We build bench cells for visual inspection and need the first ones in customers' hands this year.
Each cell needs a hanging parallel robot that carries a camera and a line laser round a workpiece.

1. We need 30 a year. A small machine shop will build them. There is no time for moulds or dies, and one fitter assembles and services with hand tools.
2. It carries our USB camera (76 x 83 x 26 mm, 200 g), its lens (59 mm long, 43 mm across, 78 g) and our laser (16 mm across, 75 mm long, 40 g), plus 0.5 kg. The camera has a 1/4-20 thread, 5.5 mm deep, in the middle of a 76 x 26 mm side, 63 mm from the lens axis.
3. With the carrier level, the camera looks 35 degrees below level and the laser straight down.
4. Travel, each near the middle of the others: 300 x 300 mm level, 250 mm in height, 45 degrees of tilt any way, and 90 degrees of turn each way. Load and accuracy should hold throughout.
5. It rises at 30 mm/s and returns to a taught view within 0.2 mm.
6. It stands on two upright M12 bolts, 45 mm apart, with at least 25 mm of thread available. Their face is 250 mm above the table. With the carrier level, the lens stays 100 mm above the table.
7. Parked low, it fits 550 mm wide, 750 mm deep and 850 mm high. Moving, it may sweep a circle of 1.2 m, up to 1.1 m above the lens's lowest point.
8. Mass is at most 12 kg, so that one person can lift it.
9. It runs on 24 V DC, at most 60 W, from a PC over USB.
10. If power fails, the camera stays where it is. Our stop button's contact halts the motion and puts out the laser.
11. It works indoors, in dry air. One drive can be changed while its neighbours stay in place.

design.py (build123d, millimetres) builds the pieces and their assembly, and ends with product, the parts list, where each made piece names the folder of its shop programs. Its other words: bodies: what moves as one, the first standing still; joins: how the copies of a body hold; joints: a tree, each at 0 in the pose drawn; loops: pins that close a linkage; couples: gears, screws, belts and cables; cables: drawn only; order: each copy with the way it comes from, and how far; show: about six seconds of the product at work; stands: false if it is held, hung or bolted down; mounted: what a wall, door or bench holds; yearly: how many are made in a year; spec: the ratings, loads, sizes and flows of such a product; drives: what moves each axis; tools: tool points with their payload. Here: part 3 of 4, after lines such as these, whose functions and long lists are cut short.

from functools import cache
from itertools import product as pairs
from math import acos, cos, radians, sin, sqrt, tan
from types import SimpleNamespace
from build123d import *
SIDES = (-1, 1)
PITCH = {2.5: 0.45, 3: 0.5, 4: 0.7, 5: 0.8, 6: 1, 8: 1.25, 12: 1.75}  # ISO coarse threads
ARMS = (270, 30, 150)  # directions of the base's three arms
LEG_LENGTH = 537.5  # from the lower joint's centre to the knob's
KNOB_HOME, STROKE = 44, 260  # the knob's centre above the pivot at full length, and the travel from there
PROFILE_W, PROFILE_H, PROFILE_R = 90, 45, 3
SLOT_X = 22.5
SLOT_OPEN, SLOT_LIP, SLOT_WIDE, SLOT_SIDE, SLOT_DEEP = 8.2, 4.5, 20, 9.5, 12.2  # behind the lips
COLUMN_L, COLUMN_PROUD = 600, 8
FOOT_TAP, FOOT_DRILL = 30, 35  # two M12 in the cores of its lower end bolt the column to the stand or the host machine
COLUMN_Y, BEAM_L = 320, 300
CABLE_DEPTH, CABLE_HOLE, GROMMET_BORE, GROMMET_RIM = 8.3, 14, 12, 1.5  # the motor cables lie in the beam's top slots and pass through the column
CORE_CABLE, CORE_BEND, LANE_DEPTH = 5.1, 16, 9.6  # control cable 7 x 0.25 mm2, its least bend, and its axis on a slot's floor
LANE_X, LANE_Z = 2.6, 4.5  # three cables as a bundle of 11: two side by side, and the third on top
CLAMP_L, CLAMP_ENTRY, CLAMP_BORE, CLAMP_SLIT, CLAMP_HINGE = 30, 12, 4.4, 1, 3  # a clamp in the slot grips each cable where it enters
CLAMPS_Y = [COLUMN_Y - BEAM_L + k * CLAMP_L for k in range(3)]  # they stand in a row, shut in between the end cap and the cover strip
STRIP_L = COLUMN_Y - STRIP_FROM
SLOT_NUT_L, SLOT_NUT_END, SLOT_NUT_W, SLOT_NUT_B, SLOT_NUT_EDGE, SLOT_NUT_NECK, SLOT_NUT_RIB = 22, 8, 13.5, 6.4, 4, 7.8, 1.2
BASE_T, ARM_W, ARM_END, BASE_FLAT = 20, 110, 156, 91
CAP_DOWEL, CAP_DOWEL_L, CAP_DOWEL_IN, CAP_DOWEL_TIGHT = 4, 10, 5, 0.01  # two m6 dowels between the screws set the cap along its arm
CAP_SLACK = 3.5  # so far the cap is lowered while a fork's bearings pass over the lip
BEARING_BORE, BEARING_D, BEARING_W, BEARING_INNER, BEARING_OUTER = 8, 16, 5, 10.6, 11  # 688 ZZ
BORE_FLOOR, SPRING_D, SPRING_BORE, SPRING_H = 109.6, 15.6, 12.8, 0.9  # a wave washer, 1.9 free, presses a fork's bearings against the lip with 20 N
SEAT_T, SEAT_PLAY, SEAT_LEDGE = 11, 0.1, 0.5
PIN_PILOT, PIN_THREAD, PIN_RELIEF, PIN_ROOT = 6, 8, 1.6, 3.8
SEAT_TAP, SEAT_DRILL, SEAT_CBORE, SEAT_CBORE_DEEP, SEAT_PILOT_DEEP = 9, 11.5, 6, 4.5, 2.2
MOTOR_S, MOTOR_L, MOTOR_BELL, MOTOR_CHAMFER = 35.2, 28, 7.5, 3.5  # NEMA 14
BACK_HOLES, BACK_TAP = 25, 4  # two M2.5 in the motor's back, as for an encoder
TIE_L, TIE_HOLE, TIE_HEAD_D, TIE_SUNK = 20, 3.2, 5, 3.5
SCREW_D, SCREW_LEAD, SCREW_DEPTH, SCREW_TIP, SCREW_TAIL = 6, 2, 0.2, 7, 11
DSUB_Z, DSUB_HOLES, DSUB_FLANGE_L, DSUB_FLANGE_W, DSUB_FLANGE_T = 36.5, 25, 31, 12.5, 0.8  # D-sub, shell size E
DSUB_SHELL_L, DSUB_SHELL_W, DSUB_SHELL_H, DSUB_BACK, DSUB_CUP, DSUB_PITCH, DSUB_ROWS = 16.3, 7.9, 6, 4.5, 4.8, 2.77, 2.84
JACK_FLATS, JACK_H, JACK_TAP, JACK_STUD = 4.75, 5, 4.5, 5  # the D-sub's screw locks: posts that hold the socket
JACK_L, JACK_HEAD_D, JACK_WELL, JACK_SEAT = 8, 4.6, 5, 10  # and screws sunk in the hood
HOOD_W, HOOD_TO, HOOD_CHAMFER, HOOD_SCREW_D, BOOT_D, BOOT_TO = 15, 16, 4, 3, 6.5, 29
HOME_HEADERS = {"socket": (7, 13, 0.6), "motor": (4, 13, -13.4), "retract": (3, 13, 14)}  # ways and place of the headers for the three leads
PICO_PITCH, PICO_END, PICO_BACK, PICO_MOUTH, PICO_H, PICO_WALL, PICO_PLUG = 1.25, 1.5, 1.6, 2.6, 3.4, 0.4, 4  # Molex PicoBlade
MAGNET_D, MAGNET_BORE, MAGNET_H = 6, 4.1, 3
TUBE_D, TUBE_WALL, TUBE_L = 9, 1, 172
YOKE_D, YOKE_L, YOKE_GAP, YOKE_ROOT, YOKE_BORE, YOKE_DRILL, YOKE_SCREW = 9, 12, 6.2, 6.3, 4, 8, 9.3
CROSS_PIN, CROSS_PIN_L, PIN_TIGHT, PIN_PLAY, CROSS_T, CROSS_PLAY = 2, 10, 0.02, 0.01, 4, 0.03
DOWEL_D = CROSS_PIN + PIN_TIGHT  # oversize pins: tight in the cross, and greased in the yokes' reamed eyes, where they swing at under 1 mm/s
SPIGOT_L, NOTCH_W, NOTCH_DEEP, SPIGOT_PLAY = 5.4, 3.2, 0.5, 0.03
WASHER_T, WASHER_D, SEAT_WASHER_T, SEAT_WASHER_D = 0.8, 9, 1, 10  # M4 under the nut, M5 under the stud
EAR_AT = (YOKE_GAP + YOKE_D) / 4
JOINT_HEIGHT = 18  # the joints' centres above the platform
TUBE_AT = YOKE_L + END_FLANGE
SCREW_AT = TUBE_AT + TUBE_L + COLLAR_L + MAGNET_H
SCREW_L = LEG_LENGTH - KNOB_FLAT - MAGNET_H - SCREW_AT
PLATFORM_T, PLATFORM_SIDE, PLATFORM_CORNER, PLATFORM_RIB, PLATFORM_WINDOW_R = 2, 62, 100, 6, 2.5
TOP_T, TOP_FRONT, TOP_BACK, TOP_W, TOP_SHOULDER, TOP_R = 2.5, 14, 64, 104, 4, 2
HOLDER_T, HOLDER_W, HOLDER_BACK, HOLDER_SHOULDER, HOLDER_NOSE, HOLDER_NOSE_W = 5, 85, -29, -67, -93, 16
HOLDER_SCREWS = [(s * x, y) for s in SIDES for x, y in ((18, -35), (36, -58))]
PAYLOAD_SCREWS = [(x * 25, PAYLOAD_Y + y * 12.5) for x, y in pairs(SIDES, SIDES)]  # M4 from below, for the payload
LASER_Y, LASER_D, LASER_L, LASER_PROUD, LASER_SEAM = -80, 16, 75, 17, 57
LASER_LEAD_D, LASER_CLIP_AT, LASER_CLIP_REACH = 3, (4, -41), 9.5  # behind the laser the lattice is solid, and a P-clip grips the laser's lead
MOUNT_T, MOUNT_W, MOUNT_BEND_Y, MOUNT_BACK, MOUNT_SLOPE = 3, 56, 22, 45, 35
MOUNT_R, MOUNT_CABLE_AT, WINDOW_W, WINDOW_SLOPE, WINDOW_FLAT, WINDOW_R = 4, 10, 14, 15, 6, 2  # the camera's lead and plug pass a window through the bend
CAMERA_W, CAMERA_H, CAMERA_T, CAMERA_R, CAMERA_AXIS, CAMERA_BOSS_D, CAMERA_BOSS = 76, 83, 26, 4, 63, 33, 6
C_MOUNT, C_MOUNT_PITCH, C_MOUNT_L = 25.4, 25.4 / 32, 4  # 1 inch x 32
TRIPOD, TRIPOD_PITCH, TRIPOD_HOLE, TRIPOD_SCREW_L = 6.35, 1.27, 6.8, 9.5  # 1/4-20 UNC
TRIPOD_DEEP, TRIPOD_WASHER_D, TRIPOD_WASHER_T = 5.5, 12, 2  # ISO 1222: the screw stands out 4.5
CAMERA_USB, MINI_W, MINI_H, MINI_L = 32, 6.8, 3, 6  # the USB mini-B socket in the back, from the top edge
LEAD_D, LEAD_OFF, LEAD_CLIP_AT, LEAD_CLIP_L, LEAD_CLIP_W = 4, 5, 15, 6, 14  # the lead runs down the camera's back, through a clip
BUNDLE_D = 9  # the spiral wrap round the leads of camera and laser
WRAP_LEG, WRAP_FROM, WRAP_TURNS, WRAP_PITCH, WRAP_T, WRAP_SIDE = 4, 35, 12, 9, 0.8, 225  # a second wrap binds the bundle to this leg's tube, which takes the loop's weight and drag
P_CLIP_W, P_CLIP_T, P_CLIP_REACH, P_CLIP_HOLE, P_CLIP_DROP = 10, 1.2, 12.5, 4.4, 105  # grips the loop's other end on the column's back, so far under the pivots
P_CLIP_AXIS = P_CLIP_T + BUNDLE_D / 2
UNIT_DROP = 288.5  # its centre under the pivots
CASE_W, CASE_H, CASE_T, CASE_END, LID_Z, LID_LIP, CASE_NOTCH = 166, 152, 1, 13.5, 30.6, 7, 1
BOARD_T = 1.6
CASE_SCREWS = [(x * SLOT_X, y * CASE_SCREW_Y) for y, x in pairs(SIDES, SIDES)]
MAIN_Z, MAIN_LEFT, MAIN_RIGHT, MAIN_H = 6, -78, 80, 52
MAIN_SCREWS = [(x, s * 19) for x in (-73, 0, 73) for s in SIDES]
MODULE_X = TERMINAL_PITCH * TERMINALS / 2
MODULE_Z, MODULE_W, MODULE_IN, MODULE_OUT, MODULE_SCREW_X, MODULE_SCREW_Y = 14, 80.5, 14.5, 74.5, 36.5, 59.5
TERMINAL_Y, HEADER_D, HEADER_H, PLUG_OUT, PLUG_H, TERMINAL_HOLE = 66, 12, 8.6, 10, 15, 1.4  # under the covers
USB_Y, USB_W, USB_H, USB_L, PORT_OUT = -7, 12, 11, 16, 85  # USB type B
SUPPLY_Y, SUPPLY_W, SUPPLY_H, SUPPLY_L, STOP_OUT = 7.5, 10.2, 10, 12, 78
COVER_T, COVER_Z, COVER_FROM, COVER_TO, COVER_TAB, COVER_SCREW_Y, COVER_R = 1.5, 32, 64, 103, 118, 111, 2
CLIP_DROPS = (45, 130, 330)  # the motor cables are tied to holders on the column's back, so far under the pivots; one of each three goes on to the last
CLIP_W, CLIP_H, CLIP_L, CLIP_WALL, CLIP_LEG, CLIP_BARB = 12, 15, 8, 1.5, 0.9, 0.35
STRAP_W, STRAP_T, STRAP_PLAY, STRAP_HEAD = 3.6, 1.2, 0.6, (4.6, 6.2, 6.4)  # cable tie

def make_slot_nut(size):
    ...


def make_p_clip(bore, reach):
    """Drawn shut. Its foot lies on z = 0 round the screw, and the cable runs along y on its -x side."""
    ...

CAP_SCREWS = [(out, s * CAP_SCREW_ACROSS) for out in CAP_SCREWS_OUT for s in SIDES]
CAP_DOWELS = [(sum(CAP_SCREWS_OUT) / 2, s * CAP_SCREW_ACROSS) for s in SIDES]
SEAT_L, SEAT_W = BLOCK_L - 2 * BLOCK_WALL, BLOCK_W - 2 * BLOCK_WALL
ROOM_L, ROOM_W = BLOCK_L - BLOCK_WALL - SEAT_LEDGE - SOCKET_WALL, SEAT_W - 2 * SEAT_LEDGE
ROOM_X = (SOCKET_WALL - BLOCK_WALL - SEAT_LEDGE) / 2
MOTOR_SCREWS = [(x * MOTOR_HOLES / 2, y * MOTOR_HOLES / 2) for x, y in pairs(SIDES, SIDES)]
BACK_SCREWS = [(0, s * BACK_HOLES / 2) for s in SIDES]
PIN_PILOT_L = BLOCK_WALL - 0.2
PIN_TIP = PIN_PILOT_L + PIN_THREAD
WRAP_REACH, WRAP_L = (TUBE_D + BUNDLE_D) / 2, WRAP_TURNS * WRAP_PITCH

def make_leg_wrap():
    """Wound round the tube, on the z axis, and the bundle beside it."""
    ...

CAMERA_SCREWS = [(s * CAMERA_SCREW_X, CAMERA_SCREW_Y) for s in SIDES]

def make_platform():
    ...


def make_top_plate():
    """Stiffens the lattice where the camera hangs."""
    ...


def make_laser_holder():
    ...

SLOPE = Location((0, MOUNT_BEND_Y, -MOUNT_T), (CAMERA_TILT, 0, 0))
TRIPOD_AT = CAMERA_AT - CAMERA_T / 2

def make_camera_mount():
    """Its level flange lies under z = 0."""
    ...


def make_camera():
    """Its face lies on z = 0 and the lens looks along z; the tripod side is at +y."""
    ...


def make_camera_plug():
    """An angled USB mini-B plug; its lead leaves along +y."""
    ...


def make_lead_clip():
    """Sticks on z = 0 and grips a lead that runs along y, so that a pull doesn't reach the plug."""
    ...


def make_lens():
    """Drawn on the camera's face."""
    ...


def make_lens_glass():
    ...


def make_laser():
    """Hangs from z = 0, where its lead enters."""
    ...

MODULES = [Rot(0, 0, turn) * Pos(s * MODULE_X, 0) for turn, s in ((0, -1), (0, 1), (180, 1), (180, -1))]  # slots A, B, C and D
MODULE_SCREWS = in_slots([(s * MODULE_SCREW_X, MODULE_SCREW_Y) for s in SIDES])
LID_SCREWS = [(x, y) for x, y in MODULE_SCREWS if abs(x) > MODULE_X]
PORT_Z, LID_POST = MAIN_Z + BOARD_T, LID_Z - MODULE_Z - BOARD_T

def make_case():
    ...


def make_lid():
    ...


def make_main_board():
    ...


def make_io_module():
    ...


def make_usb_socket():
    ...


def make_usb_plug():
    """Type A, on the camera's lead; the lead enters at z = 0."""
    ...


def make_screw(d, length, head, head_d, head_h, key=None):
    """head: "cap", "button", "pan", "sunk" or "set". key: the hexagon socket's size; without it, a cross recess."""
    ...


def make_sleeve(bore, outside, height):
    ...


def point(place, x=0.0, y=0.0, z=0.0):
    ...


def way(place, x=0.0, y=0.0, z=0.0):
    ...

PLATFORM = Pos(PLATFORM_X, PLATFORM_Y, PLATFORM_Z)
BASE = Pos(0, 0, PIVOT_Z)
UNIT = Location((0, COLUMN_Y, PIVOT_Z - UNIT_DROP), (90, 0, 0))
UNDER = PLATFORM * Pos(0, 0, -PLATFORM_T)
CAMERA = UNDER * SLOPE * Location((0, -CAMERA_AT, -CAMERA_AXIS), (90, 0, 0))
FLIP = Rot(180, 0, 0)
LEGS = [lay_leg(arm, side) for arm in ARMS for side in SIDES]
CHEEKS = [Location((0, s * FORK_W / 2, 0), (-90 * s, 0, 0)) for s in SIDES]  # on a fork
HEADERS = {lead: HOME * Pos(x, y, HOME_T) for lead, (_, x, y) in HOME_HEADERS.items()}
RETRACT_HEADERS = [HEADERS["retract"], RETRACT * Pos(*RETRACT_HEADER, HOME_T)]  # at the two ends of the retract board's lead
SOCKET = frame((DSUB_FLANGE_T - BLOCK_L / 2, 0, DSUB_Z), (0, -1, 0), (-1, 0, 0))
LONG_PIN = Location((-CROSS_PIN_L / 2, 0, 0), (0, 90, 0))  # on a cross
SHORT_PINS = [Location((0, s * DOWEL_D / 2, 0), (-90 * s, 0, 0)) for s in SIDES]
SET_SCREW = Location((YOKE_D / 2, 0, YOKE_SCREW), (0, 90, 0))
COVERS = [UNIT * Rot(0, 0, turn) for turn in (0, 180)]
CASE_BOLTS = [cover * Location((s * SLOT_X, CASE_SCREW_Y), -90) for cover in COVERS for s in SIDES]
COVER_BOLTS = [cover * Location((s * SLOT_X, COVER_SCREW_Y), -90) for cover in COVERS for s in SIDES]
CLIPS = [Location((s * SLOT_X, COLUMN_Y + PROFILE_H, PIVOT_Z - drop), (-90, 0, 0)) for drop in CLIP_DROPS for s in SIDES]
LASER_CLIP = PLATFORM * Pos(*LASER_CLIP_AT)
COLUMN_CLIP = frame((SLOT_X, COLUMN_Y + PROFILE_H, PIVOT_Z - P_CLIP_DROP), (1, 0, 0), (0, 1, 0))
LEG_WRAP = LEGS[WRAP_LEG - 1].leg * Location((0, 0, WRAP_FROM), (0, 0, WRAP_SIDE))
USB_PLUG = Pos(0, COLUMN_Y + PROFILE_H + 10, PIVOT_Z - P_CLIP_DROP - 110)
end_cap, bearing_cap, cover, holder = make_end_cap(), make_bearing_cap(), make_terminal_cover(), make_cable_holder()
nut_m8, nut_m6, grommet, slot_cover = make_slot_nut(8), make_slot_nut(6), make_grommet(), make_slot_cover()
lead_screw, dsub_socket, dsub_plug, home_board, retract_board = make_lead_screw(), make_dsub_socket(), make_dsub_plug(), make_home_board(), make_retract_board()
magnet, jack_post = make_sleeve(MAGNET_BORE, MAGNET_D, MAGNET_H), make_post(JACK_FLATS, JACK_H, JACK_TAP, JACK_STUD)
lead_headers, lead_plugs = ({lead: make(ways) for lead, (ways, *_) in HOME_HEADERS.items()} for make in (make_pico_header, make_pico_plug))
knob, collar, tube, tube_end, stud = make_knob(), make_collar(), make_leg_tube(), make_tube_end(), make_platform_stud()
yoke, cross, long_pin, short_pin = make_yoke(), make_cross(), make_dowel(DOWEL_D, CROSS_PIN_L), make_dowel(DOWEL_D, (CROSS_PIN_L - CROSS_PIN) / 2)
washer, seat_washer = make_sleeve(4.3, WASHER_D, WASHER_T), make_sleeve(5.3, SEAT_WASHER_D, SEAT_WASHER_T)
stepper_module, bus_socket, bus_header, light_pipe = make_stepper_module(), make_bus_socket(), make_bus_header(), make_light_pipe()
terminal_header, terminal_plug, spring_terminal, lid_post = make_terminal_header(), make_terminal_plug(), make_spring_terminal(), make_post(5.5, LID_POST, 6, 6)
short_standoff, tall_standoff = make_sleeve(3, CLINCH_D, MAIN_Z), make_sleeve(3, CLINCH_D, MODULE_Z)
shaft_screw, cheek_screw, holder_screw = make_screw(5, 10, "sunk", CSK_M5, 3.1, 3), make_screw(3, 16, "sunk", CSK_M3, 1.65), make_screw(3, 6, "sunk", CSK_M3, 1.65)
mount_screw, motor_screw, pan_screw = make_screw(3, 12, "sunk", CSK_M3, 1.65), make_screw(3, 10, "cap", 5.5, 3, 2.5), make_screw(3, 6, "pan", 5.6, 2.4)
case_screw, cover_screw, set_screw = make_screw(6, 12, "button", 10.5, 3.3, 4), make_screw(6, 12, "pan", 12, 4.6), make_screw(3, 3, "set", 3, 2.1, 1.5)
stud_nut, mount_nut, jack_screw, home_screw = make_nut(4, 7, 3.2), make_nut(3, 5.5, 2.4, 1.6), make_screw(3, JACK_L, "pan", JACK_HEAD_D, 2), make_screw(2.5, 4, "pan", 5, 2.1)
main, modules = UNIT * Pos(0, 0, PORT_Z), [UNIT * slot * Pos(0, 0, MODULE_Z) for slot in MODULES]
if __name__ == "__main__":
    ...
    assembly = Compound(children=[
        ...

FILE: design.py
        *[leg.block * place * lead_plugs["retract"] for leg in LEGS for place in RETRACT_HEADERS],  # Retract lead plug
        *[leg.block * SOCKET * dsub_socket for leg in LEGS],  # D-sub socket
        *[leg.block * SOCKET * Pos(s * DSUB_HOLES / 2, 0, DSUB_FLANGE_T) * jack_post for leg in LEGS for s in SIDES],  # Jack post
        *[leg.block * SOCKET * dsub_plug for leg in LEGS],  # D-sub plug
        *[leg.block * SOCKET * Pos(s * DSUB_HOLES / 2, 0, JACK_SEAT) * jack_screw for leg in LEGS for s in SIDES],  # Jack screw
        *[leg.leg * Pos(0, 0, SCREW_AT) * lead_screw for leg in LEGS],  # Lead screw
        *[leg.leg * Pos(0, 0, LEG_LENGTH) * knob for leg in LEGS],  # Knob

        *[leg.leg * Pos(0, 0, SCREW_AT + SCREW_L) * magnet for leg in LEGS],  # Home magnet
        *[leg.leg * Pos(0, 0, SCREW_AT - MAGNET_H) * magnet for leg in LEGS],  # Retract magnet
        *[leg.leg * Pos(0, 0, TUBE_AT + TUBE_L) * collar for leg in LEGS],  # Collar
        *[leg.leg * Pos(0, 0, TUBE_AT) * tube for leg in LEGS],  # Leg tube
        *[leg.leg * Pos(0, 0, YOKE_L) * tube_end for leg in LEGS],  # Tube end
        *[leg.leg * yoke for leg in LEGS],  # Upper yoke
        *[leg.cross * cross for leg in LEGS],  # Joint cross
        *[leg.cross * LONG_PIN * long_pin for leg in LEGS],  # Long cross pin
        *[leg.cross * place * short_pin for leg in LEGS for place in SHORT_PINS],  # Short cross pin
        *[leg.yoke * yoke for leg in LEGS],  # Lower yoke
        *[place * SET_SCREW * set_screw for leg in LEGS for place in (leg.leg, leg.stud)],  # Yoke set screw
        *[leg.stud * Pos(0, 0, YOKE_L) * stud for leg in LEGS],  # Platform stud
        *[leg.stud * Pos(0, 0, JOINT_HEIGHT - SEAT_WASHER_T) * seat_washer for leg in LEGS],  # Seat washer
        *[leg.stud * Pos(0, 0, JOINT_HEIGHT + PLATFORM_T) * washer for leg in LEGS],  # Stud washer
        *[leg.stud * Pos(0, 0, JOINT_HEIGHT + PLATFORM_T + WASHER_T) * stud_nut for leg in LEGS],  # Stud nut
        PLATFORM * make_platform(),  # Platform-1
        PLATFORM * make_top_plate(),  # Top plate-1
        UNDER * make_camera_mount(),  # Camera mount-1
        *[PLATFORM * Pos(x, y, TOP_T) * mount_screw for x, y in CAMERA_SCREWS],  # Mount screw
        *[UNDER * Pos(x, y, -MOUNT_T) * FLIP * mount_nut for x, y in CAMERA_SCREWS],  # Mount nut
        UNDER * SLOPE * Pos(0, -TRIPOD_AT, MOUNT_T) * make_sleeve(TRIPOD_HOLE, TRIPOD_WASHER_D, TRIPOD_WASHER_T),  # Tripod washer-1
        UNDER * SLOPE * Pos(0, -TRIPOD_AT, MOUNT_T + TRIPOD_WASHER_T) * make_screw(TRIPOD, TRIPOD_SCREW_L, "button", 11, 3.3, 4),  # Tripod screw-1
        CAMERA * make_camera(),  # Camera-1
        CAMERA * Pos(0, CAMERA_AXIS - CAMERA_USB, -CAMERA_T) * make_camera_plug(),  # Camera plug-1
        CAMERA * Pos(0, CAMERA_AXIS - LEAD_CLIP_AT, -CAMERA_T) * FLIP * make_lead_clip(),  # Lead clip-1
        CAMERA * make_lens(),  # Lens-1
        CAMERA * make_lens_glass(),  # Lens glass-1
        UNDER * make_laser_holder(),  # Laser holder-1
        *[PLATFORM * Pos(x, y) * holder_screw for x, y in HOLDER_SCREWS],  # Holder screw
        PLATFORM * Pos(0, LASER_Y, LASER_PROUD) * make_laser(),  # Laser-1
        UNDER * Location((0, HOLDER_NOSE + 0.02, -HOLDER_T / 2), (90, 0, 0)) * make_screw(3, 5, "set", 3, 3.5, 1.5),  # Laser set screw-1
        LASER_CLIP * make_p_clip(LASER_LEAD_D, LASER_CLIP_REACH),  # Laser clip-1
        LASER_CLIP * Pos(0, 0, 2 * P_CLIP_T) * washer,  # Laser clip washer-1
        LASER_CLIP * Pos(0, 0, 2 * P_CLIP_T + WASHER_T) * make_screw(4, 10, "pan", 8, 3.1),  # Laser clip screw-1
        UNIT * make_case(),  # Case-1
        UNIT * make_lid(),  # Lid-1
        *[place * cover for place in COVERS],  # Terminal cover
        *[place * Pos(0, 0, -SLOT_LIP) * nut_m6 for place in CASE_BOLTS + COVER_BOLTS],  # Slot nut M6
        *[place * Pos(0, 0, CASE_T) * case_screw for place in CASE_BOLTS],  # Case screw
        *[place * Pos(0, 0, COVER_T) * cover_screw for place in COVER_BOLTS],  # Cover screw
        *[UNIT * Pos(x, y) * short_standoff for x, y in MAIN_SCREWS],  # Short standoff
        *[UNIT * Pos(x, y) * tall_standoff for x, y in MODULE_SCREWS],  # Tall standoff
        UNIT * Pos(0, 0, MAIN_Z) * make_main_board(),  # Main board-1
        *[main * Pos(x, y) * pan_screw for x, y in MAIN_SCREWS],  # Main board screw
        main * make_usb_socket(),  # USB socket-1
        main * Pos(PORT_OUT, SUPPLY_Y) * spring_terminal,  # Supply terminal-1
        main * Location((-STOP_OUT, 0), 180) * spring_terminal,  # Stop terminal-1
        *[main * slot * bus_socket for slot in MODULES],  # Bus socket
        *[place * stepper_module for place in modules[:3]],  # Stepper module
        modules[3] * make_io_module(),  # IO module-1
        *[place * bus_header for place in modules],  # Bus header
        *[place * Pos(0, 0, BOARD_T) * terminal_header for place in modules],  # Terminal header
        *[place * Pos(0, 0, BOARD_T) * terminal_plug for place in modules],  # Terminal plug
        *[UNIT * Pos(x, y, MODULE_Z + BOARD_T) * pan_screw for x, y in MODULE_SCREWS if (x, y) not in LID_SCREWS],  # Module screw
        *[UNIT * Pos(x, y, MODULE_Z + BOARD_T) * lid_post for x, y in LID_SCREWS],  # Lid post
        *[UNIT * slot * Pos(0, 0, LID_Z) * light_pipe for slot in MODULES],  # Light pipe
        *[UNIT * Pos(x, y, LID_Z + CASE_T) * pan_screw for x, y in LID_SCREWS],  # Lid screw
        LEG_WRAP * make_leg_wrap(),  # Leg wrap-1
        COLUMN_CLIP * Location((0, 0, -SLOT_LIP), (0, 0, 90)) * make_slot_nut(4),  # Slot nut M4-1
        COLUMN_CLIP * make_p_clip(BUNDLE_D, P_CLIP_REACH),  # P-clip-1
        COLUMN_CLIP * Pos(0, 0, 2 * P_CLIP_T) * washer,  # Clip washer-1
        COLUMN_CLIP * Pos(0, 0, 2 * P_CLIP_T + WASHER_T) * make_screw(4, 12, "pan", 8, 3.1),  # Clip screw-1
        USB_PLUG * make_usb_plug(),  # Camera lead plug-1
    ])

# ================================================================ cables
def laid(body, place, corners, radius):
    """A cable's way along straight runs whose corners are rounded."""
    p = [point(place, *c) for c in corners]
    runs = [(b - a).normalized() for a, b in zip(p, p[1:])]
    through = [[body, p[0], runs[0]]]
    for corner, a, b in zip(p[1:], runs, runs[1:]):
        half = acos(min(a.dot(b), 1)) / 2
        crown = [[body, corner + (b - a).normalized() * radius * (1 / cos(half) - 1), (a + b).normalized()]] if half > radians(20) else []
        through += [[body, corner - a * radius * tan(half), a], *crown, [body, corner + b * radius * tan(half), b]]
    through += [[body, p[-1], runs[-1]]]
    return [here for here, before in zip(through, [None] + through) if not before or (here[1] - before[1]).length > 0.5]


def hung(body, place, *points):
    """Points, each with its direction, that a free cable passes."""
    return [[body, point(place, *at), way(place, *towards)] for at, towards in points]


def cable(d, through, finish="black rubber"):
    return {"d": d, "finish": finish, "through": through}


def flowing(body, place, before, points, after):
    """Points that a free cable passes, each in the direction from the one before to the one after."""
    p = [before, *[point(place, *at) for at in points], after]
    return [[body, here, ((here - a).normalized() + (b - here).normalized()).normalized()] for a, here, b in zip(p, p[1:], p[2:])]


BRAID_D, SLEEVE_D, SLEEVE_L, RIBBON_T, RIBBON_BEND, WIRE_D, WIRE_BEND = 12, 7, 14, 1, 3.4, 1.3, 5
BEAM_TOP = BASE_T / 2 + PROFILE_H  # heights are taken from the pivots
BACK = COLUMN_Y + PROFILE_H
# For each leg: the top slot that its cable enters, which of the clamps there, and the points of its arch.
# Each arch bends no tighter than 24, and is at least 20 longer than its block's furthest swing asks.
ARCHES = [(-1, 0, [(-40, -128, 77), (-34, -99, 117), (-27, -50, 130), (-25, 1, 126), (-22, 27, 101)]),
          (1, 0, [(40, -128, 77), (36, -99, 117), (30, -52, 131), (25, -4, 127), (21, 25, 104)]),
          (1, 1, [(122, 10, 70), (92, -4, 91), (61, 1, 101), (41, 21, 102), (26, 52, 92)]),
          (1, 2, [(89, 73, 82), (66, 42, 111), (42, 35, 129), (17, 46, 131), (5, 73, 116)]),
          (-1, 2, [(-102, 52, 89), (-95, 40, 116), (-77, 44, 135), (-54, 61, 136), (-33, 82, 114)]),
          (-1, 1, [(-127, 17, 78), (-98, 11, 107), (-68, 23, 121), (-45, 41, 116), (-29, 58, 95)])]
LANES = [(-LANE_X, 0), (LANE_X, 0), (0, LANE_Z)]  # by clamp, outward and up: the first two cables step aside under the clamps that follow, and the last then lies on them
ASIDE_FROM, ASIDE_L, GATHER_AT, GATHER_L = 21, 14, 160, 30
WIRE_Y, WIRE_Z, TROUGH_Y = CASE_H / 2 + PLUG_OUT - 1, MODULE_Z + BOARD_T + PLUG_H / 3, COVER_TO - COVER_T - 3
# For each leg: the middle of its eight terminals, the end of the unit that they are at, and where it leaves the cover.
TERMINAL_ENDS = [(-MODULE_X / 2, 1, -50), (MODULE_X / 2, 1, 50), (1.5 * MODULE_X, 1, None), (-MODULE_X / 2, -1, -50), (-1.5 * MODULE_X, -1, None), (-1.5 * MODULE_X, 1, None)]


def into_the_unit(x, row, leave):
    """Forward beside the column, in under a terminal cover, and to the terminals."""
    unit = lambda x, y, z: (x, COLUMN_Y - z, row * y - UNIT_DROP)
    return [unit(leave or x, TROUGH_Y, WIRE_Z)] + [unit(x, TROUGH_Y, WIRE_Z)] * bool(leave) + [unit(x, WIRE_Y, WIRE_Z)]


def into_header(header, height):
    """The last corners of a lead in the block: along the outer wall, from that height to its plug."""
    x, y, z = point(header, PICO_WALL - PICO_BACK + PICO_PLUG + 1, 0, PICO_H / 2)
    wall = ROOM_X + ROOM_L / 2 - RIBBON_T
    return [(wall, y, height), (wall, y, z), (x, y, z)]


# The leads are plugged in before the block goes on. The socket's is long enough for that, and then lies round the well, which keeps it off the screw.
MOTOR_LEAD_Z, SOCKET_LEAD_Z, SOCKET_LEAD_X, SOCKET_LEAD_Y, RETRACT_LEAD_Z = 29, 43.5, -11, -17, (10, 26)
MOTOR_LEAD = [(MOTOR_S / 2, HOME_HEADERS["motor"][2], MOTOR_LEAD_Z), *into_header(HEADERS["motor"], MOTOR_LEAD_Z)]
SOCKET_LEAD = [tuple(point(SOCKET, z=-DSUB_BACK - DSUB_CUP)), (SOCKET_LEAD_X, 0, DSUB_Z), (SOCKET_LEAD_X, SOCKET_LEAD_Y, SOCKET_LEAD_Z),
               (ROOM_X + ROOM_L / 2 - RIBBON_T, SOCKET_LEAD_Y, SOCKET_LEAD_Z), *into_header(HEADERS["socket"], SOCKET_LEAD_Z)]
RETRACT_LEAD = into_header(RETRACT_HEADERS[1], RETRACT_LEAD_Z[0])[::-1] + into_header(RETRACT_HEADERS[0], RETRACT_LEAD_Z[1])


def motor_cables(n):
    """The braided arch, its shrink sleeve, the fixed run from the clamp, the cores that fan out to the terminals, and the leads in the block."""
    leg, block, (side, clamp, crown) = LEGS[n], f"block {n + 1}", ARCHES[n]
    (outward, up), x, y = LANES[clamp], side * SLOT_X, CLAMPS_Y[clamp] + CLAMP_ENTRY
    sleeve_top, floor, lane_x, saddle = BEAM_TOP + SLEEVE_L, BEAM_TOP - LANE_DEPTH, x + side * outward, BACK + CLIP_H + CORE_CABLE / 2
    plug, slot = hung(block, leg.block * SOCKET, ((0, 0, BOOT_TO), (0, 0, 1))), hung("frame", BASE, ((x, y, sleeve_top), (0, 0, -1)))
    aside = x + 2 * side * outward
    run = [(x, y, floor + CORE_BEND + 1), (x, y, floor), (x, y + ASIDE_FROM, floor), (aside, y + ASIDE_FROM + ASIDE_L, floor), (aside, GATHER_AT, floor + up),
           (lane_x, GATHER_AT + GATHER_L, floor + up), (lane_x, saddle + up, floor + up), (lane_x, saddle + up, -CLIP_DROPS[1] - 15)]
    (out, mouth, level), *cores = into_the_unit(*TERMINAL_ENDS[n])
    if up:  # alone, it comes down onto the last holder
        run[-1:] = [(x, saddle + up, TROUGH_Y - UNIT_DROP), (x, saddle, 20 - CLIP_DROPS[2]), (x, saddle, -CLIP_DROPS[2] - 15)]
    elif outward < 0:  # the inner cable turns later, and passes under the other
        run[-1] = (lane_x, saddle, -CLIP_DROPS[1] - 40)
    run += [(out, saddle - LANE_Z, level), (out, mouth + WIRE_BEND + 2, level)]
    return [cable(BRAID_D, plug + flowing("frame", BASE, plug[0][1], crown, slot[0][1]) + slot, "#2e2e30 fabric"),
            cable(SLEEVE_D, laid("frame", BASE, [(x, y, sleeve_top), run[0]], 0)), cable(CORE_CABLE, laid("frame", BASE, run, CORE_BEND)),
            cable(WIRE_D, laid("frame", BASE, [run[-1], (out, mouth, level), *cores], WIRE_BEND), "red plastic"),
            *[cable(RIBBON_T, laid(block, leg.block, lead, RIBBON_BEND), "red plastic") for lead in (MOTOR_LEAD, SOCKET_LEAD, RETRACT_LEAD)]]


# The wrapped bundle comes up behind the unit and through the clip on the column, arches out to the right and hangs in a loop to the leg that it is bound to.
# The loop is 80 longer than the platform's furthest place asks. Over the platform it makes a whole slack turn, in which the wrap ends and the two leads part.
# That turn gives the leads 100 more than full tilt asks; then a clip on the platform holds the laser's, and one on the camera the camera's.
BUNDLE_X, BUNDLE_Y = SLOT_X - P_CLIP_REACH, BACK + P_CLIP_AXIS
WRAP_END, BRANCH_AT, LEAVES_LEG, SPLIT_AT = (76, COLUMN_Y + 16, -UNIT_DROP), (BUNDLE_X, BUNDLE_Y, -P_CLIP_DROP - 20), (7, 68, 31), (-41, 29, 29)
SPLIT_LEADS = hung("platform", PLATFORM, (SPLIT_AT, (0, 1, -0.1)))
BUNDLE = (hung("frame", BASE, (WRAP_END, (0, 0, 1)), ((76, 358, -198), (0, 0.3, 1)), ((48, BUNDLE_Y, -167), (-1, 0, 0.15)), (BRANCH_AT, (0, 0, 1)))
          + hung("frame", COLUMN_CLIP, ((-P_CLIP_REACH, -P_CLIP_W / 2, P_CLIP_AXIS), (0, -1, 0)))
          + hung("frame", BASE, ((37, BUNDLE_Y, -73), (1, 0, 0)), ((60, 372, -83), (0.7, 0.1, -0.7)), ((107, 380, -136), (0.6, 0, -0.8)), ((145, 350, -218), (0.1, -0.8, -0.6)))
          + hung(f"leg {WRAP_LEG}", BASE, ((90, 160, -252), (-0.6, -0.8, -0.15)), ((58, 131, -277), (-0.3, -0.45, -0.85)))
          + hung(f"leg {WRAP_LEG}", LEG_WRAP, *[((WRAP_REACH, 0, z), (0, 0, -1)) for z in (WRAP_L, 0)])
          + hung(f"leg {WRAP_LEG}", PLATFORM, (LEAVES_LEG, (-0.25, -1, -0.45)))
          + flowing("platform", PLATFORM, point(PLATFORM, *LEAVES_LEG), [(3, 20, 35), (-13, 5, 35), (-33, 10, 32)], point(PLATFORM, *SPLIT_AT)) + SPLIT_LEADS)
LASER_LEAD_X, LASER_LEAD_Z, LASER_BEND = LASER_CLIP_AT[0] - LASER_CLIP_REACH, P_CLIP_T + LASER_LEAD_D / 2, 10
LASER_RISE_Y, LASER_CROWN = LASER_CLIP_AT[1] - P_CLIP_W / 2 - LASER_BEND - 1, LASER_PROUD + LASER_BEND
INTO_LASER = laid("platform", PLATFORM, [(LASER_LEAD_X, LASER_CLIP_AT[1] + P_CLIP_W, LASER_LEAD_Z), (LASER_LEAD_X, LASER_RISE_Y, LASER_LEAD_Z), (LASER_LEAD_X, LASER_RISE_Y, LASER_CROWN),
                                         (0, LASER_Y, LASER_CROWN), (0, LASER_Y, LASER_PROUD)], LASER_BEND)
LASER_LEAD = SPLIT_LEADS + flowing("platform", PLATFORM, SPLIT_LEADS[0][1], [(-33, 49, 24), (-16, 49, 14), (-7, 25, 7), (-6, -7, 4)], INTO_LASER[0][1]) + INTO_LASER
THROUGH_PLATFORM = laid("platform", PLATFORM, [(0, -19, 4), (0, -19, -8), (0, -7, -8)], 3 * LEAD_D)
CAMERA_LEAD = (SPLIT_LEADS + flowing("platform", PLATFORM, SPLIT_LEADS[0][1], [(-31, 48, 26), (-14, 48, 21), (-3, 28, 19), (0, 0, 21), (0, -14, 16)], THROUGH_PLATFORM[0][1]) + THROUGH_PLATFORM
               + hung("platform", UNDER * SLOPE, ((0, -MOUNT_CABLE_AT, MOUNT_T / 2), (0, 0.45, -1)))
               + hung("platform", CAMERA, *[((0, CAMERA_AXIS - at, -CAMERA_T - LEAD_OFF), (0, -1, 0)) for at in (LEAD_CLIP_AT - 1, CAMERA_USB - 11)]))
# The laser's lead goes on from the wrap's lower end to module D; the camera's leaves the wrap under the column's clip.
LASER_FEED = laid("frame", BASE, [WRAP_END, (1.5 * MODULE_X, WRAP_END[1], -UNIT_DROP - TROUGH_Y), *into_the_unit(1.5 * MODULE_X, -1, None)], 9)
CAMERA_FEED = hung("frame", BASE, (BRANCH_AT, (0, 0, -1))) + hung("frame", USB_PLUG, ((0, 0, 0), (0, 0, -1)))


# ================================================================ product
def copies(name, *numbers):
    return [f"{name}-{n}" for n in numbers]


def first(name, count):
    return copies(name, *range(1, count + 1))


def of_leg(name, n, each=1, skip=0):
    """The copies of a piece that belong to leg n, which has so many of them."""
    return copies(name, *range(skip + (n - 1) * each + 1, skip + n * each + 1))


def put(what, towards=(0, 0, 1), travel=20):
    return {"put": what if isinstance(what, list) else [what], "from": towards, "travel": travel}


def thread(male, d, start, end, pitch=None):
    return {"male": male, "d": d, "pitch": pitch or PITCH[d], "from": start, "to": end}


def made(folder, material, finish, *threads):
    return {"folder": folder, "material": material, "finish": finish, **({"threads": list(threads)} if threads else {})}


def bought(name, material, finish, grams, *threads):
    return {"bought": name, "material": material, "finish": finish, "grams": grams, **({"threads": list(threads)} if threads else {})}


def sunk_screw(length, finish="stainless steel"):
    return bought(f"countersunk screw DIN 965 M3 x {length}, cross recess", "stainless steel 304", finish, round(0.2 + 0.045 * length, 1), thread(True, 3, (0, 0, -1.65), (0, 0, -length)))


def springy(piece):
    return {**piece, "flexible": True}


def slot_nut(size, grams):
    return bought(f"T-slot nut for profile, slot 8, M{size}, drop-in with ball, steel", "mild steel", "zinc steel", grams, thread(False, size, (0, 0, SLOT_NUT_RIB), (0, 0, -SLOT_NUT_B)))


ALUMINIUM, SHEET, BLACK, GLOSS = "aluminium 6061-T6", "aluminium 5052-H32", "#2b2b2e anodised aluminium", "#0c0c10 gloss paint"
MOTOR_NAME = "non-captive lead screw stepper motor NEMA 14 x 28, 0.12 N m, 0.8 A, screw 6 x 2 with M4 ends, encoder holes in the back"
LENS_NAME, FREE_CUTTING, ALLOY_STEEL = "C-mount lens 12 mm, manual iris and focus", "free-cutting steel 11SMnPb30", "alloy steel 42CrMo4"
YOKE_THREADS = [thread(False, 3, (YOKE_BORE / 2, 0, YOKE_SCREW), (YOKE_D / 2, 0, YOKE_SCREW)), thread(False, 3, (0, YOKE_BORE / 2, YOKE_SCREW), (0, YOKE_D / 2, YOKE_SCREW))]
TRIPOD_THREAD = thread(False, TRIPOD, (0, CAMERA_AXIS, -CAMERA_T / 2), (0, CAMERA_AXIS - TRIPOD_DEEP, -CAMERA_T / 2), TRIPOD_PITCH)
c_mount = lambda male: thread(male, C_MOUNT, (0, 0, CAMERA_BOSS), (0, 0, CAMERA_BOSS - C_MOUNT_L - (not male)), round(C_MOUNT_PITCH, 3))

pieces = {
    "Column": made("column", "aluminium 6063-T6", "aluminium", *[thread(False, 12, (s * SLOT_X, 0, -COLUMN_L), (s * SLOT_X, 0, FOOT_TAP - COLUMN_L)) for s in SIDES]),
    "Beam": made("beam", "aluminium 6063-T6", "aluminium"),
    "Cable clamp": made("cable_clamp", "PA12", "#b9bcc0 plastic"),
    "Base": made("base", ALUMINIUM, BLACK),
    "Bearing cap": made("bearing_cap", ALUMINIUM, BLACK),
    "Fork shaft": made("fork_shaft", "stainless steel 303", "stainless steel"),  # from cold-drawn bar, as are the trunnion pins
    "Bridge": made("bridge", ALUMINIUM, BLACK),
    "Cheek": made("cheek", ALUMINIUM, BLACK),
    "Motor block": made("motor_block", ALUMINIUM, BLACK),
    "Motor seat": made("motor_seat", ALUMINIUM, BLACK, *[thread(False, 5, (0, s * (SEAT_W - SEAT_PLAY) / 2, 0), (0, s * ((SEAT_W - SEAT_PLAY) / 2 - SEAT_TAP), 0)) for s in SIDES]),
    "Trunnion pin": made("trunnion_pin", "stainless steel 303", "stainless steel", thread(True, 5, (0, 0, -PIN_PILOT_L - PIN_RELIEF), (0, 0, -PIN_TIP))),
    "Home board": made("home_board", "FR4", "green plastic"),
    "Retract board": made("retract_board", "FR4", "green plastic"),
    "Knob": made("knob", ALUMINIUM, BLACK),
    "Collar": made("collar", ALUMINIUM, BLACK),
    "Leg tube": made("leg_tube", ALUMINIUM, BLACK),
    "Tube end": made("tube_end", FREE_CUTTING, "blackened steel"),
    "Upper yoke": made("yoke", ALLOY_STEEL, "blackened steel", *YOKE_THREADS),
    "Joint cross": made("joint_cross", FREE_CUTTING, "zinc steel"),
    "Lower yoke": made("yoke", ALLOY_STEEL, "blackened steel", *YOKE_THREADS),
    "Platform stud": made("platform_stud", FREE_CUTTING, "blackened steel"),
    "Platform": made("platform", ALUMINIUM, BLACK),
    "Top plate": made("top_plate", SHEET, GLOSS),
    "Camera mount": made("camera_mount", SHEET, BLACK),
    "Laser holder": made("laser_holder", ALUMINIUM, BLACK, *[thread(False, 4, (x, y, -HOLDER_T), (x, y, 0)) for x, y in PAYLOAD_SCREWS]),
    "Case": made("case", "steel DC01", "#2f2f35 paint"),
    "Lid": made("lid", "steel DC01", "#2f2f35 paint"),
    "Terminal cover": made("terminal_cover", SHEET, GLOSS),
    "Main board": made("main_board", "FR4", "green plastic"),
    "Stepper module": made("stepper_module", "FR4", "green plastic"),
    "IO module": made("io_module", "FR4", "green plastic"),
    "End cap": bought("end cap for profile 45 x 90", "PA6", "#38383d plastic", 18),
    "Angle bracket": bought("die-cast angle bracket 86 x 86 for profile 90", "aluminium A380", "aluminium", 320),
    "Cable holder": springy(bought("snap-in cable tie holder for profile slot 8", "PA6", "black plastic", 0.8)),
    **dict.fromkeys(("Bundle tie", "Cable tie"), springy(bought(f"cable tie {STRAP_W} x 140, nylon, 180 N, its tail cut off", "PA6", "black plastic", 0.4))),
    "Grommet": bought(f"sleeve grommet {CABLE_HOLE} x {GROMMET_BORE} x 44", "rubber EPDM", "black rubber", 2.6),
    "Slot cover": springy(bought(f"snap-in cover strip for profile slot 8, cut to {STRIP_L}", "PP", "#b9bcc0 plastic", 3.4)),
    "Slot nut M8": slot_nut(8, 12.6),
    "Slot nut M6": slot_nut(6, 13.8),
    "Slot nut M4": slot_nut(4, 14.7),
    "P-clip": bought(f"nylon P-clip {BUNDLE_D} mm, 10 wide, M4, black", "PA6", "black plastic", 0.8),
    "Laser clip": bought(f"P-clip for a lead of {LASER_LEAD_D} mm, nylon, with a hole for M4", "PA6", "black plastic", 0.5),
    "Fork wave washer": springy(bought(f"wave spring washer for a bearing of {BEARING_D}, {SPRING_D} x {SPRING_BORE} x 0.2, 1.9 free, 20 N at {SPRING_H}", "spring steel", "blackened steel", 0.1)),
    "Leg wrap": springy(bought(f"spiral cable wrap 12 mm, cut to {WRAP_L}", "HDPE", "black plastic", 3.9)),
    "Bearing inner ring": {"bought": "BEARING 688"},
    "Bearing outer ring": {"bought": "BEARING 688"},
    "Front bell": bought(MOTOR_NAME, "die-cast aluminium", "aluminium", 17, *[thread(False, 3, (x, y, 0), (x, y, MOTOR_BELL)) for x, y in MOTOR_SCREWS]),
    "Rear bell": bought(MOTOR_NAME, "die-cast aluminium", "aluminium", 15, *[thread(False, 2.5, (x, y, 0), (x, y, BACK_TAP)) for x, y in BACK_SCREWS]),
    "Tie screw": bought(MOTOR_NAME, "steel", "zinc steel", 1.3, thread(True, 3, (0, 0, 0), (0, 0, -TIE_L))),
    "Motor stator": bought(MOTOR_NAME, "laminated steel", "black paint", 66),
    "Motor coils": bought(MOTOR_NAME, "copper", "copper", 15),
    "Motor bearing": bought(MOTOR_NAME, "bearing steel", "steel", 3.5),
    "Preload washer": bought(MOTOR_NAME, "spring steel", "blackened steel", 0.1),
    "Motor rotor": bought(MOTOR_NAME, "laminated steel", "steel", 14),
    "Rotor magnet": bought(MOTOR_NAME, "neodymium", "nickel", 2),
    "Rotor sleeve": bought(MOTOR_NAME, "brass", "brass", 8),
    "Rotor nut": bought(MOTOR_NAME, "acetal (POM)", "black plastic", 0.6),
    "Lead screw": bought(MOTOR_NAME, "stainless steel 303", "stainless steel", 58, thread(True, 4, (0, 0, 0), (0, 0, -SCREW_TAIL)), thread(True, 4, (0, 0, SCREW_L), (0, 0, SCREW_L + SCREW_TIP))),
    **dict.fromkeys(("Home magnet", "Retract magnet"), bought(f"ring magnet {MAGNET_D} x {MAGNET_BORE} x {MAGNET_H}, magnetised along, neodymium N45H", "neodymium", "nickel", 0.3)),
    "Retract lead header": bought("PicoBlade header 53261, 3 ways, pcb 1.25 mm, 1 A", "PA6", "white plastic", 0.2),
    "Retract lead plug": bought("PicoBlade plug 51021, 3 ways, crimped on its lead, 1 A", "PA6", "white plastic", 0.1),
    "Motor lead header": bought("PicoBlade header 53261, 4 ways, pcb 1.25 mm, 1 A", "PA6", "white plastic", 0.2),
    "Motor lead plug": bought("PicoBlade plug 51021, 4 ways, crimped on its lead, 1 A", "PA6", "white plastic", 0.1),
    "Socket lead header": bought("PicoBlade header 53261, 7 ways, pcb 1.25 mm, 1 A", "PA6", "white plastic", 0.3),
    "Socket lead plug": bought("PicoBlade plug 51021, 7 ways, crimped on its lead, 1 A", "PA6", "white plastic", 0.2),
    "D-sub socket": bought("D-sub connector, 9 pins, male, solder cups, 3 A", "tinned steel", "zinc steel", 6),
    "D-sub plug": bought("D-sub cable plug, 9 pins, female, with short hood for screw locks, 3 A", "ABS", "#45454a plastic", 12),

    "Jack post": bought(f"D-sub jack post M3 x {JACK_H} + {JACK_STUD}, {JACK_FLATS} across flats", "steel", "nickel", 0.8,
                        thread(True, 3, (0, 0, 0), (0, 0, -JACK_STUD)), thread(False, 3, (0, 0, JACK_H), (0, 0, JACK_H - JACK_TAP))),
    "Jack screw": bought(f"D-sub jack screw M3 x {JACK_L}", "steel", "blackened steel", 0.6, thread(True, 3, (0, 0, 0), (0, 0, -JACK_L))),
    "Long cross pin": bought(f"hardened oversize dowel pin {DOWEL_D} x {CROSS_PIN_L}, steel", "hardened steel, 60 HRC", "ground steel", 0.25),
    "Short cross pin": bought(f"hardened oversize dowel pin {DOWEL_D} x {(CROSS_PIN_L - CROSS_PIN) // 2}, steel", "hardened steel, 60 HRC", "ground steel", 0.1),
    "Camera": bought("industrial USB camera 76 x 83 x 26, C-mount, 5 V 1 W", "aluminium", "#3c3c40 paint", 200, TRIPOD_THREAD, c_mount(False)),
    "Camera plug": bought("USB mini-B plug, angled, moulded on its lead", "PVC", "black plastic", 4),
    "Lead clip": bought(f"self-adhesive cable clip for a lead of {LEAD_D} mm", "PA6", "black plastic", 0.3),
    "Camera lead plug": bought("USB A plug, moulded on its lead", "PVC", "black plastic", 7),
    "Lens": bought(LENS_NAME, "aluminium", "black paint", 70, c_mount(True)),
    "Lens glass": bought(LENS_NAME, "glass", "#6b4a38 glass", 8),
    "Laser": bought("line laser module 16 x 75, class 2, 5 V 0.3 W", "aluminium", "black paint", 40),
    "USB socket": bought("USB B socket for circuit board", "tinned steel", "zinc steel", 4),
    "Supply terminal": bought("spring terminal block, 2 poles, pcb 5.08 mm, 12 A", "PA6", "green plastic", 2),
    "Stop terminal": bought("spring terminal block, 2 poles, pcb 5.08 mm, 12 A", "PA6", "green plastic", 2),
    "Bus socket": bought("pin header, female 2x6, 2 mm pitch, 2 A a pin", "PBT", "black plastic", 0.5),
    "Bus header": bought("pin header 2x6, 2 mm pitch, straight, 2 A a pin", "PBT", "black plastic", 0.4),
    "Terminal header": bought("header for pluggable terminal block, open ends, MSTB 2,5/16-G-5,08, 16 poles, pcb 5.08 mm, 12 A", "PA6", "green plastic", 7),
    "Terminal plug": bought("pluggable screw terminal block, 16 poles, 5.08 mm, 12 A", "PA6", "green plastic", 27),
    "Light pipe": bought("light pipe array, 8 ways, pitch 10.16, self-adhesive", "PC", "#56605c plastic", 1.7),
    "Lid post": bought("male-female hexagon standoff M3 x 15 + 6, 5.5 across flats, brass", "brass", "brass", 3.3,
                       thread(True, 3, (0, 0, 0), (0, 0, -6)), thread(False, 3, (0, 0, LID_POST), (0, 0, LID_POST - 6))),
    "Short standoff": {"bought": f"STANDOFF M3x{MAIN_Z}"},
    "Tall standoff": {"bought": f"STANDOFF M3x{MODULE_Z}"},
    "Cheek screw": sunk_screw(16),
    "Pinch screw": sunk_screw(16),
    "Mount screw": sunk_screw(12),
    "Holder screw": sunk_screw(6),
    "Block screw": sunk_screw(6, finish="blackened steel"),
    "Tripod washer": bought(f"thick washer {TRIPOD_HOLE} x {TRIPOD_WASHER_D} x {TRIPOD_WASHER_T}, for 1/4 inch", "stainless steel 304", "stainless steel", 1.2),
    "Tripod screw": bought("button head screw 1/4-20 x 3/8", "stainless steel 304", "stainless steel", 3.5, thread(True, TRIPOD, (0, 0, 0), (0, 0, -TRIPOD_SCREW_L), TRIPOD_PITCH)),
    **{name: {"bought": size} for name, size in (
        ("Bracket screw", "ISO7380 M8x16"), ("Base screw", "ISO4762 M8x30"), ("Cap screw", "ISO7380 M4x16"), ("Shaft screw", "ISO10642 M5x10"), ("Motor screw", "ISO4762 M3x10"),
        ("Home board screw", "ISO7045 M2.5x4"), ("Yoke set screw", "ISO4026 M3x3"), ("Laser set screw", "ISO4026 M3x5"), ("Stud washer", "ISO7089 M4"), ("Stud nut", "ISO4032 M4"),
        ("Mount nut", "ISO10511 M3"), ("Case screw", "ISO7380 M6x12"), ("Cover screw", "ISO7045 M6x12"), ("Main board screw", "ISO7045 M3x6"), ("Module screw", "ISO7045 M3x6"),
        ("Lid screw", "ISO7045 M3x6"), ("Seat washer", "ISO7089 M5"), ("Clip screw", "ISO7045 M4x12"), ("Clip washer", "ISO7089 M4"),
        ("Laser clip screw", "ISO7045 M4x10"), ("Laser clip washer", "ISO7089 M4"), ("Retract board screw", "ISO7045 M2.5x4"), ("Cap dowel", f"ISO2338 {CAP_DOWEL}x{CAP_DOWEL_L}"))},
}

bodies = {"frame": ["Column-1", "Beam-1", "Base-1"]}
joints, loops, couples, drives, joins, leg_steps, joint_groups, hanging_steps = [], [], [], [], [], [], [], []
for n, leg in enumerate(LEGS, 1):
    one = lambda *names: [f"{name}-{n}" for name in names]
    fork_inner, fork_outer = of_leg("Bearing inner ring", n, 2), of_leg("Bearing outer ring", n, 2)
    pin_inner, pin_outer = of_leg("Bearing inner ring", n, 2, 2 * len(LEGS)), of_leg("Bearing outer ring", n, 2, 2 * len(LEGS))
    cheeks, cheek_screws, pinch_screws = of_leg("Cheek", n, 2), of_leg("Cheek screw", n, 4), of_leg("Pinch screw", n, 2)
    pins, set_screws, short_pins = of_leg("Trunnion pin", n, 2), of_leg("Yoke set screw", n, 2), of_leg("Short cross pin", n, 2)
    headers, plugs = (one(f"Motor lead {part}", f"Socket lead {part}") + of_leg(f"Retract lead {part}", n, 2) for part in ("header", "plug"))  # the last is on the retract board
    arm, second = (n + 1) // 2, n % 2 == 0
    bodies[f"fork {n}"] = one("Bridge", "Fork shaft", "Shaft screw") + cheeks + cheek_screws + pinch_screws + fork_inner + pin_outer
    motor = one("Front bell", "Rear bell", "Motor stator", "Motor coils", "Preload washer") + of_leg("Motor bearing", n, 2) + of_leg("Tie screw", n, 4)
    bodies[f"block {n}"] = (one("Motor block", "Motor seat", "Block screw", "Home board", "Retract board", "Retract board screw", "D-sub socket", "D-sub plug") + motor + pins + pin_inner + headers + plugs
                            + of_leg("Motor screw", n, 4) + of_leg("Home board screw", n, 2) + of_leg("Jack post", n, 2) + of_leg("Jack screw", n, 2))
    bodies[f"rotor {n}"] = one("Motor rotor", "Rotor magnet", "Rotor sleeve", "Rotor nut")
    strut = one("Lead screw", "Knob", "Home magnet", "Retract magnet", "Collar", "Leg tube", "Tube end")
    bodies[f"leg {n}"] = strut + one("Upper yoke") + set_screws[:1]
    bodies[f"cross {n}"] = one("Joint cross", "Long cross pin") + short_pins

    drawn_in = round(LEG_LENGTH - leg.length - KNOB_HOME, 1)  # how far this leg is from its full length
    joints += [  # Gimbal and pins only follow: the closed loops, not a range of their own, keep the roll within 45 degrees and the swing within 55
        {"name": f"roll {n}", "type": "hinge", "on": "frame", "moves": f"fork {n}", "at": leg.pivot, "axis": leg.out},
        {"name": f"swing {n}", "type": "hinge", "on": f"fork {n}", "moves": f"block {n}", "at": leg.pivot, "axis": leg.trunnion},
        {"name": f"rotor {n}", "type": "hinge", "on": f"block {n}", "moves": f"rotor {n}", "at": leg.pivot, "axis": leg.up},
        # Nothing limits the twist, of which the platform's moves use this much; it alters the leg's length by the lead, which the controller allows for
        {"name": f"leg {n}", "type": "turn-slide", "on": f"block {n}", "moves": f"leg {n}", "at": leg.pivot, "axis": leg.up, "range": {"slide": [-drawn_in, STROKE - drawn_in], "turn": [-120, 120]}},
        {"name": f"upper pin {n}", "type": "hinge", "on": f"leg {n}", "moves": f"cross {n}", "at": leg.joint, "axis": leg.upper_pin}]
    if n == 1:
        joints.append({"name": "lower pin 1", "type": "hinge", "on": "cross 1", "moves": "platform", "at": leg.joint, "axis": leg.across})
    else:
        loops += [{"between": [f"cross {n}", "platform"], "at": leg.joint + leg.across * s * EAR_AT, "axis": leg.across} for s in SIDES]  # a pin in each ear
    couples.append({"follows": f"rotor {n}", "drive": f"leg {n}.slide", "ratio": -360 / SCREW_LEAD, "between": one("Rotor nut", "Lead screw"), "unit": True})
    # 0.12 N m holding and 0.06 N m running, through a lead of 2 at an efficiency of 0.35. The screw locks itself, so there is no brake.
    drives.append({"joint": f"leg {n}.slide", "by": one("Motor stator", "Motor rotor"), "rated": 65, "peak": 130, "speed": 30, "brake": False})

    joins += [[ring, f"Fork shaft-{n}", "press"] for ring in fork_inner] + [[ring, f"Bearing cap-{arm}", "clamp"] for ring in fork_outer]
    joins += [[ring, on, "press"] for ring, on in zip(pin_inner, pins)] + [[ring, on, "clamp"] for ring, on in zip(pin_outer, cheeks)]
    joins += [[*one("Collar", "Leg tube"), "glue"], [*one("Tube end", "Leg tube"), "glue"]] + [[dowel, f"Joint cross-{n}", "press"] for dowel in one("Long cross pin") + short_pins]
    joins += [[header, f"Home board-{n}", "solder"] for header in headers[:-1]] + [[headers[-1], f"Retract board-{n}", "solder"]]
    joins += [[plug, header, "press"] for plug, header in zip(plugs, headers)]  # a friction lock
    joins += [[*one("Lead screw", "Collar"), "glue"], [*one("Knob", "Lead screw"), "glue"], [*one("Stud nut", "Platform stud"), "glue"]]  # thread locker that a spanner undoes

    inward, sides = -way(leg.block, 1), [leg.trunnion * s for s in SIDES]
    leg_steps += [
        {"group": f"shaft {n}", "steps": [
            put(one("Fork shaft")), put([fork_inner[0], fork_outer[0]], -leg.out), put([fork_inner[1], fork_outer[1]], leg.out),
            put(one("Bridge"), leg.out), put(one("Shaft screw"), leg.out)]},
        {"group": f"home {n}", "steps": [put(one("Home board")), put(headers[:-1], leg.up)]},
        {"group": f"retract {n}", "steps": [put(one("Retract board")), put(headers[-1], -leg.up)]},
        {"group": f"housing {n}", "steps": [put(one("Motor block")), put(one("D-sub socket"), inward), put(of_leg("Jack post", n, 2), inward)]},
        {"group": f"strut {n}", "steps": [put(one("Leg tube")), put(one("Collar"), leg.up), put(one("Tube end"), -leg.up)]},
        {"group": f"drive {n}", "steps": [
            put(motor + bodies[f"rotor {n}"] + one("Lead screw")), put(one("Motor seat"), -leg.up, SCREW_L), put(of_leg("Motor screw", n, 4), -leg.up),
            put(f"@retract {n}", -leg.up), put(one("Retract board screw"), -leg.up),
            put(f"@home {n}", leg.up, 45), put(of_leg("Home board screw", n, 2), leg.up), put(plugs, -inward), put(f"@housing {n}", leg.up, 90),
            *[put(copy, side) for copy, side in zip(pins, sides)], put(one("Block screw"), inward), put(one("Home magnet"), leg.up), put(one("Knob"), leg.up),
            *[put(list(rings), side) for *rings, side in zip(pin_inner, pin_outer, sides)],
            put(cheeks[0], sides[0]), put(f"@shaft {n}", sides[1], 70), put(cheek_screws[:2], sides[0]), put(cheeks[1], sides[1]), put(cheek_screws[2:], sides[1]),
            *[put(copy, way(leg.fork * place, 0, 1)) for copy, place in zip(pinch_screws, CHEEKS)], put(one("Retract magnet"), -leg.up), put(f"@strut {n}", -leg.up)]}]
    if second:
        leg_steps += [put(of_leg("Fork wave washer", arm, 2), leg.out, 60), put(f"Bearing cap-{arm}", (0, 0, -1)),
                      {**put([f"@drive {n - 1}", f"@drive {n}"], leg.out, 60), "aside": {f"Bearing cap-{arm}": (0, 0, -CAP_SLACK)}},
                      put(of_leg("Cap screw", arm, len(CAP_SCREWS)), (0, 0, -1))]
    joint_groups.append({"group": f"joint {n}", "steps": [
        put(one("Joint cross")), put(one("Lower yoke"), (0, 0, -1)), put(one("Long cross pin"), leg.across),
        put(one("Upper yoke"), leg.up), *[put(copy, way(leg.cross * place, z=1)) for copy, place in zip(short_pins, SHORT_PINS)]]})
    if n > 1:  # its motor draws the leg up while the joint is set on its stud, and then runs it down into the upper yoke
        hanging_steps += [{"put": [f"@joint {n}"], "path": [(0, 0, SPIGOT_L + 1), leg.corner * 30], "aside": {copy: leg.up * 20 for copy in strut}}, put(set_screws[1:], leg.out, 6)]
    hanging_steps.append(put(set_screws[:1], leg.upper_pin, 8))

bodies[f"leg {WRAP_LEG}"].append("Leg wrap-1")
bodies["platform"] = (copies("Platform", 1) + copies("Yoke set screw", *range(2, 13, 2)) + first("Mount screw", 2) + first("Mount nut", 2) + first("Holder screw", 4)
                      + [copy for name in ("Lower yoke", "Platform stud", "Seat washer", "Stud washer", "Stud nut") for copy in first(name, 6)]
                      + [f"{name}-1" for name in ("Top plate", "Camera mount", "Tripod screw", "Tripod washer", "Camera", "Camera plug", "Lead clip", "Lens", "Lens glass", "Laser holder", "Laser", "Laser set screw",
                                                   "Laser clip", "Laser clip washer", "Laser clip screw")])
MODULE_COPIES = first("Stepper module", 3) + ["IO module-1"]
joins += [["End cap-1", "Column-1", "press"], ["End cap-2", "Beam-1", "press"], *[[copy, "Column-1", "press"] for copy in first("Grommet", 2)], ["Lead clip-1", "Camera-1", "glue"],
          ["Leg wrap-1", f"Leg tube-{WRAP_LEG}", "tie"]]
joins += [[copy, "Column-1", "snap"] for copy in first("Cable holder", len(CLIPS))] + [[copy, "Beam-1", "snap"] for copy in first("Slot cover", 2)]
TIES, DOWELS = first("Bundle tie", len(CLIPS) - 2) + first("Cable tie", 2), first("Cap dowel", len(ARMS) * len(CAP_DOWELS))
joins += [[tie, holder, "tie"] for tie, holder in zip(TIES, first("Cable holder", len(CLIPS)))] + [[dowel, "Base-1", "press"] for dowel in DOWELS]
joins += [["Camera plug-1", "Camera-1", "press"], *[[f"Terminal plug-{n}", f"Terminal header-{n}", "press"] for n in range(1, 5)]]  # plugged in
joins += [[copy, "Case-1", "press"] for copy in first("Short standoff", len(MAIN_SCREWS)) + first("Tall standoff", len(MODULE_SCREWS))]  # clinched: the sheet flows into their grooves
joins += [[copy, "Main board-1", "solder"] for copy in ["USB socket-1", "Supply terminal-1", "Stop terminal-1", *first("Bus socket", 4)]]
for n, module in enumerate(MODULE_COPIES, 1):
    joins += [[f"Bus header-{n}", module, "solder"], [f"Terminal header-{n}", module, "solder"], [f"Light pipe-{n}", "Lid-1", "glue"]]

ABOVE, BELOW, FRONT, REAR, LOOK = (0, 0, 1), (0, 0, -1), (0, -1, 0), (0, 1, 0), way(CAMERA, z=1)
# Screws on the base, forks, blocks and platform are set with thread locker. Pinch screws get 0.4 N m, so that the bearings still run free.
# Arm by arm: one hand holds the bearing cap a little under its place; the other slides in the two drives and pushes them against their wave washers while the cap goes up on its dowels.
# The washers take up the bearings' play against its lip. Its screws then get 0.4 N m: they clamp each outer ring with 500 N, where the drive's peak thrust asks 280.
# In service the cap hangs that low on its slackened screws, and one drive comes out while its neighbour stays.
order = [
    put("Column-1"), put(first("Slot nut M8", 2), ABOVE, 150), put(copies("Slot nut M8", 3, 4), ABOVE, 110), put("Slot nut M4-1", ABOVE, 190),
    put(copies("Slot nut M6", 5, 6), BELOW, 400), put(first("Slot nut M6", 2), BELOW, 370), put(copies("Slot nut M6", 3, 4), BELOW, 190), put(copies("Slot nut M6", 7, 8), BELOW, 170),
    put("End cap-1"), put(first("Grommet", 2), REAR, 50), put(first("Cable holder", len(CLIPS)), REAR), put("Angle bracket-1", FRONT), put(first("Bracket screw", 4), FRONT),
    {"group": "beam", "steps": [
        put("Beam-1"), put(copies("Slot nut M8", 5, 6), REAR, 90), put(copies("Slot nut M8", 7, 8), REAR, 45), put(copies("Slot nut M8", 11, 12), FRONT, 80),
        put(copies("Slot nut M8", 9, 10), FRONT, 40),
        *[put(copies("Cable clamp", 2 * k + 1, 2 * k + 2), FRONT, (k + 1) * CLAMP_L + 5) for k in reversed(range(len(CLAMPS_Y)))], put("End cap-2", FRONT)]},  # each with its cable
    put("@beam", FRONT, 100), put(copies("Bracket screw", 5, 6, 7, 8), BELOW),
    {"group": "case", "steps": [put("Case-1"), put(first("Short standoff", len(MAIN_SCREWS)) + first("Tall standoff", len(MODULE_SCREWS)), REAR)]},
    {"group": "main board", "steps": [put("Main board-1"), put(["USB socket-1", "Supply terminal-1", "Stop terminal-1", *first("Bus socket", 4)], FRONT)]},
    *[{"group": f"module {n}", "steps": [put(module), put(f"Bus header-{n}", REAR), put(f"Terminal header-{n}", FRONT)]} for n, module in enumerate(MODULE_COPIES, 1)],
    {"group": "lid", "steps": [put("Lid-1"), put(first("Light pipe", 4), REAR)]},
    {"group": "unit", "steps": [  # built, closed and tested on the bench
        put("@case"), {"put": ["@main board"], "path": [[-3.5, 0, 0], [0, -40, 0]]}, put(first("Main board screw", len(MAIN_SCREWS)), FRONT, 30),
        *[put(f"@module {n}", FRONT, 30) for n in range(1, 5)], put(first("Module screw", 4) + first("Lid post", 4), FRONT, 25), put("@lid", FRONT), put(first("Lid screw", 4), FRONT)]},
    put("@unit", FRONT), put(first("Case screw", len(CASE_SCREWS)), FRONT, 40),
    *[put(copy, side) for copy, side in zip(first("Terminal plug", 4), (ABOVE, ABOVE, BELOW, BELOW))], put(first("Terminal cover", 2), FRONT, 40), put(first("Cover screw", 4), FRONT, 40),
    {"group": "base", "steps": [put("Base-1"), put(DOWELS, BELOW)]}, put("@base", BELOW), put(first("Base screw", 4), BELOW, 35), *leg_steps, *joint_groups,
    {"group": "camera", "steps": [
        put("Camera-1"), put(["Lens-1", "Lens glass-1"], LOOK), put(["Camera plug-1", "Lead clip-1"], -LOOK), put("Camera mount-1", way(CAMERA, y=1)),
        put("Tripod washer-1", way(CAMERA, y=1)), put("Tripod screw-1", way(CAMERA, y=1))]},
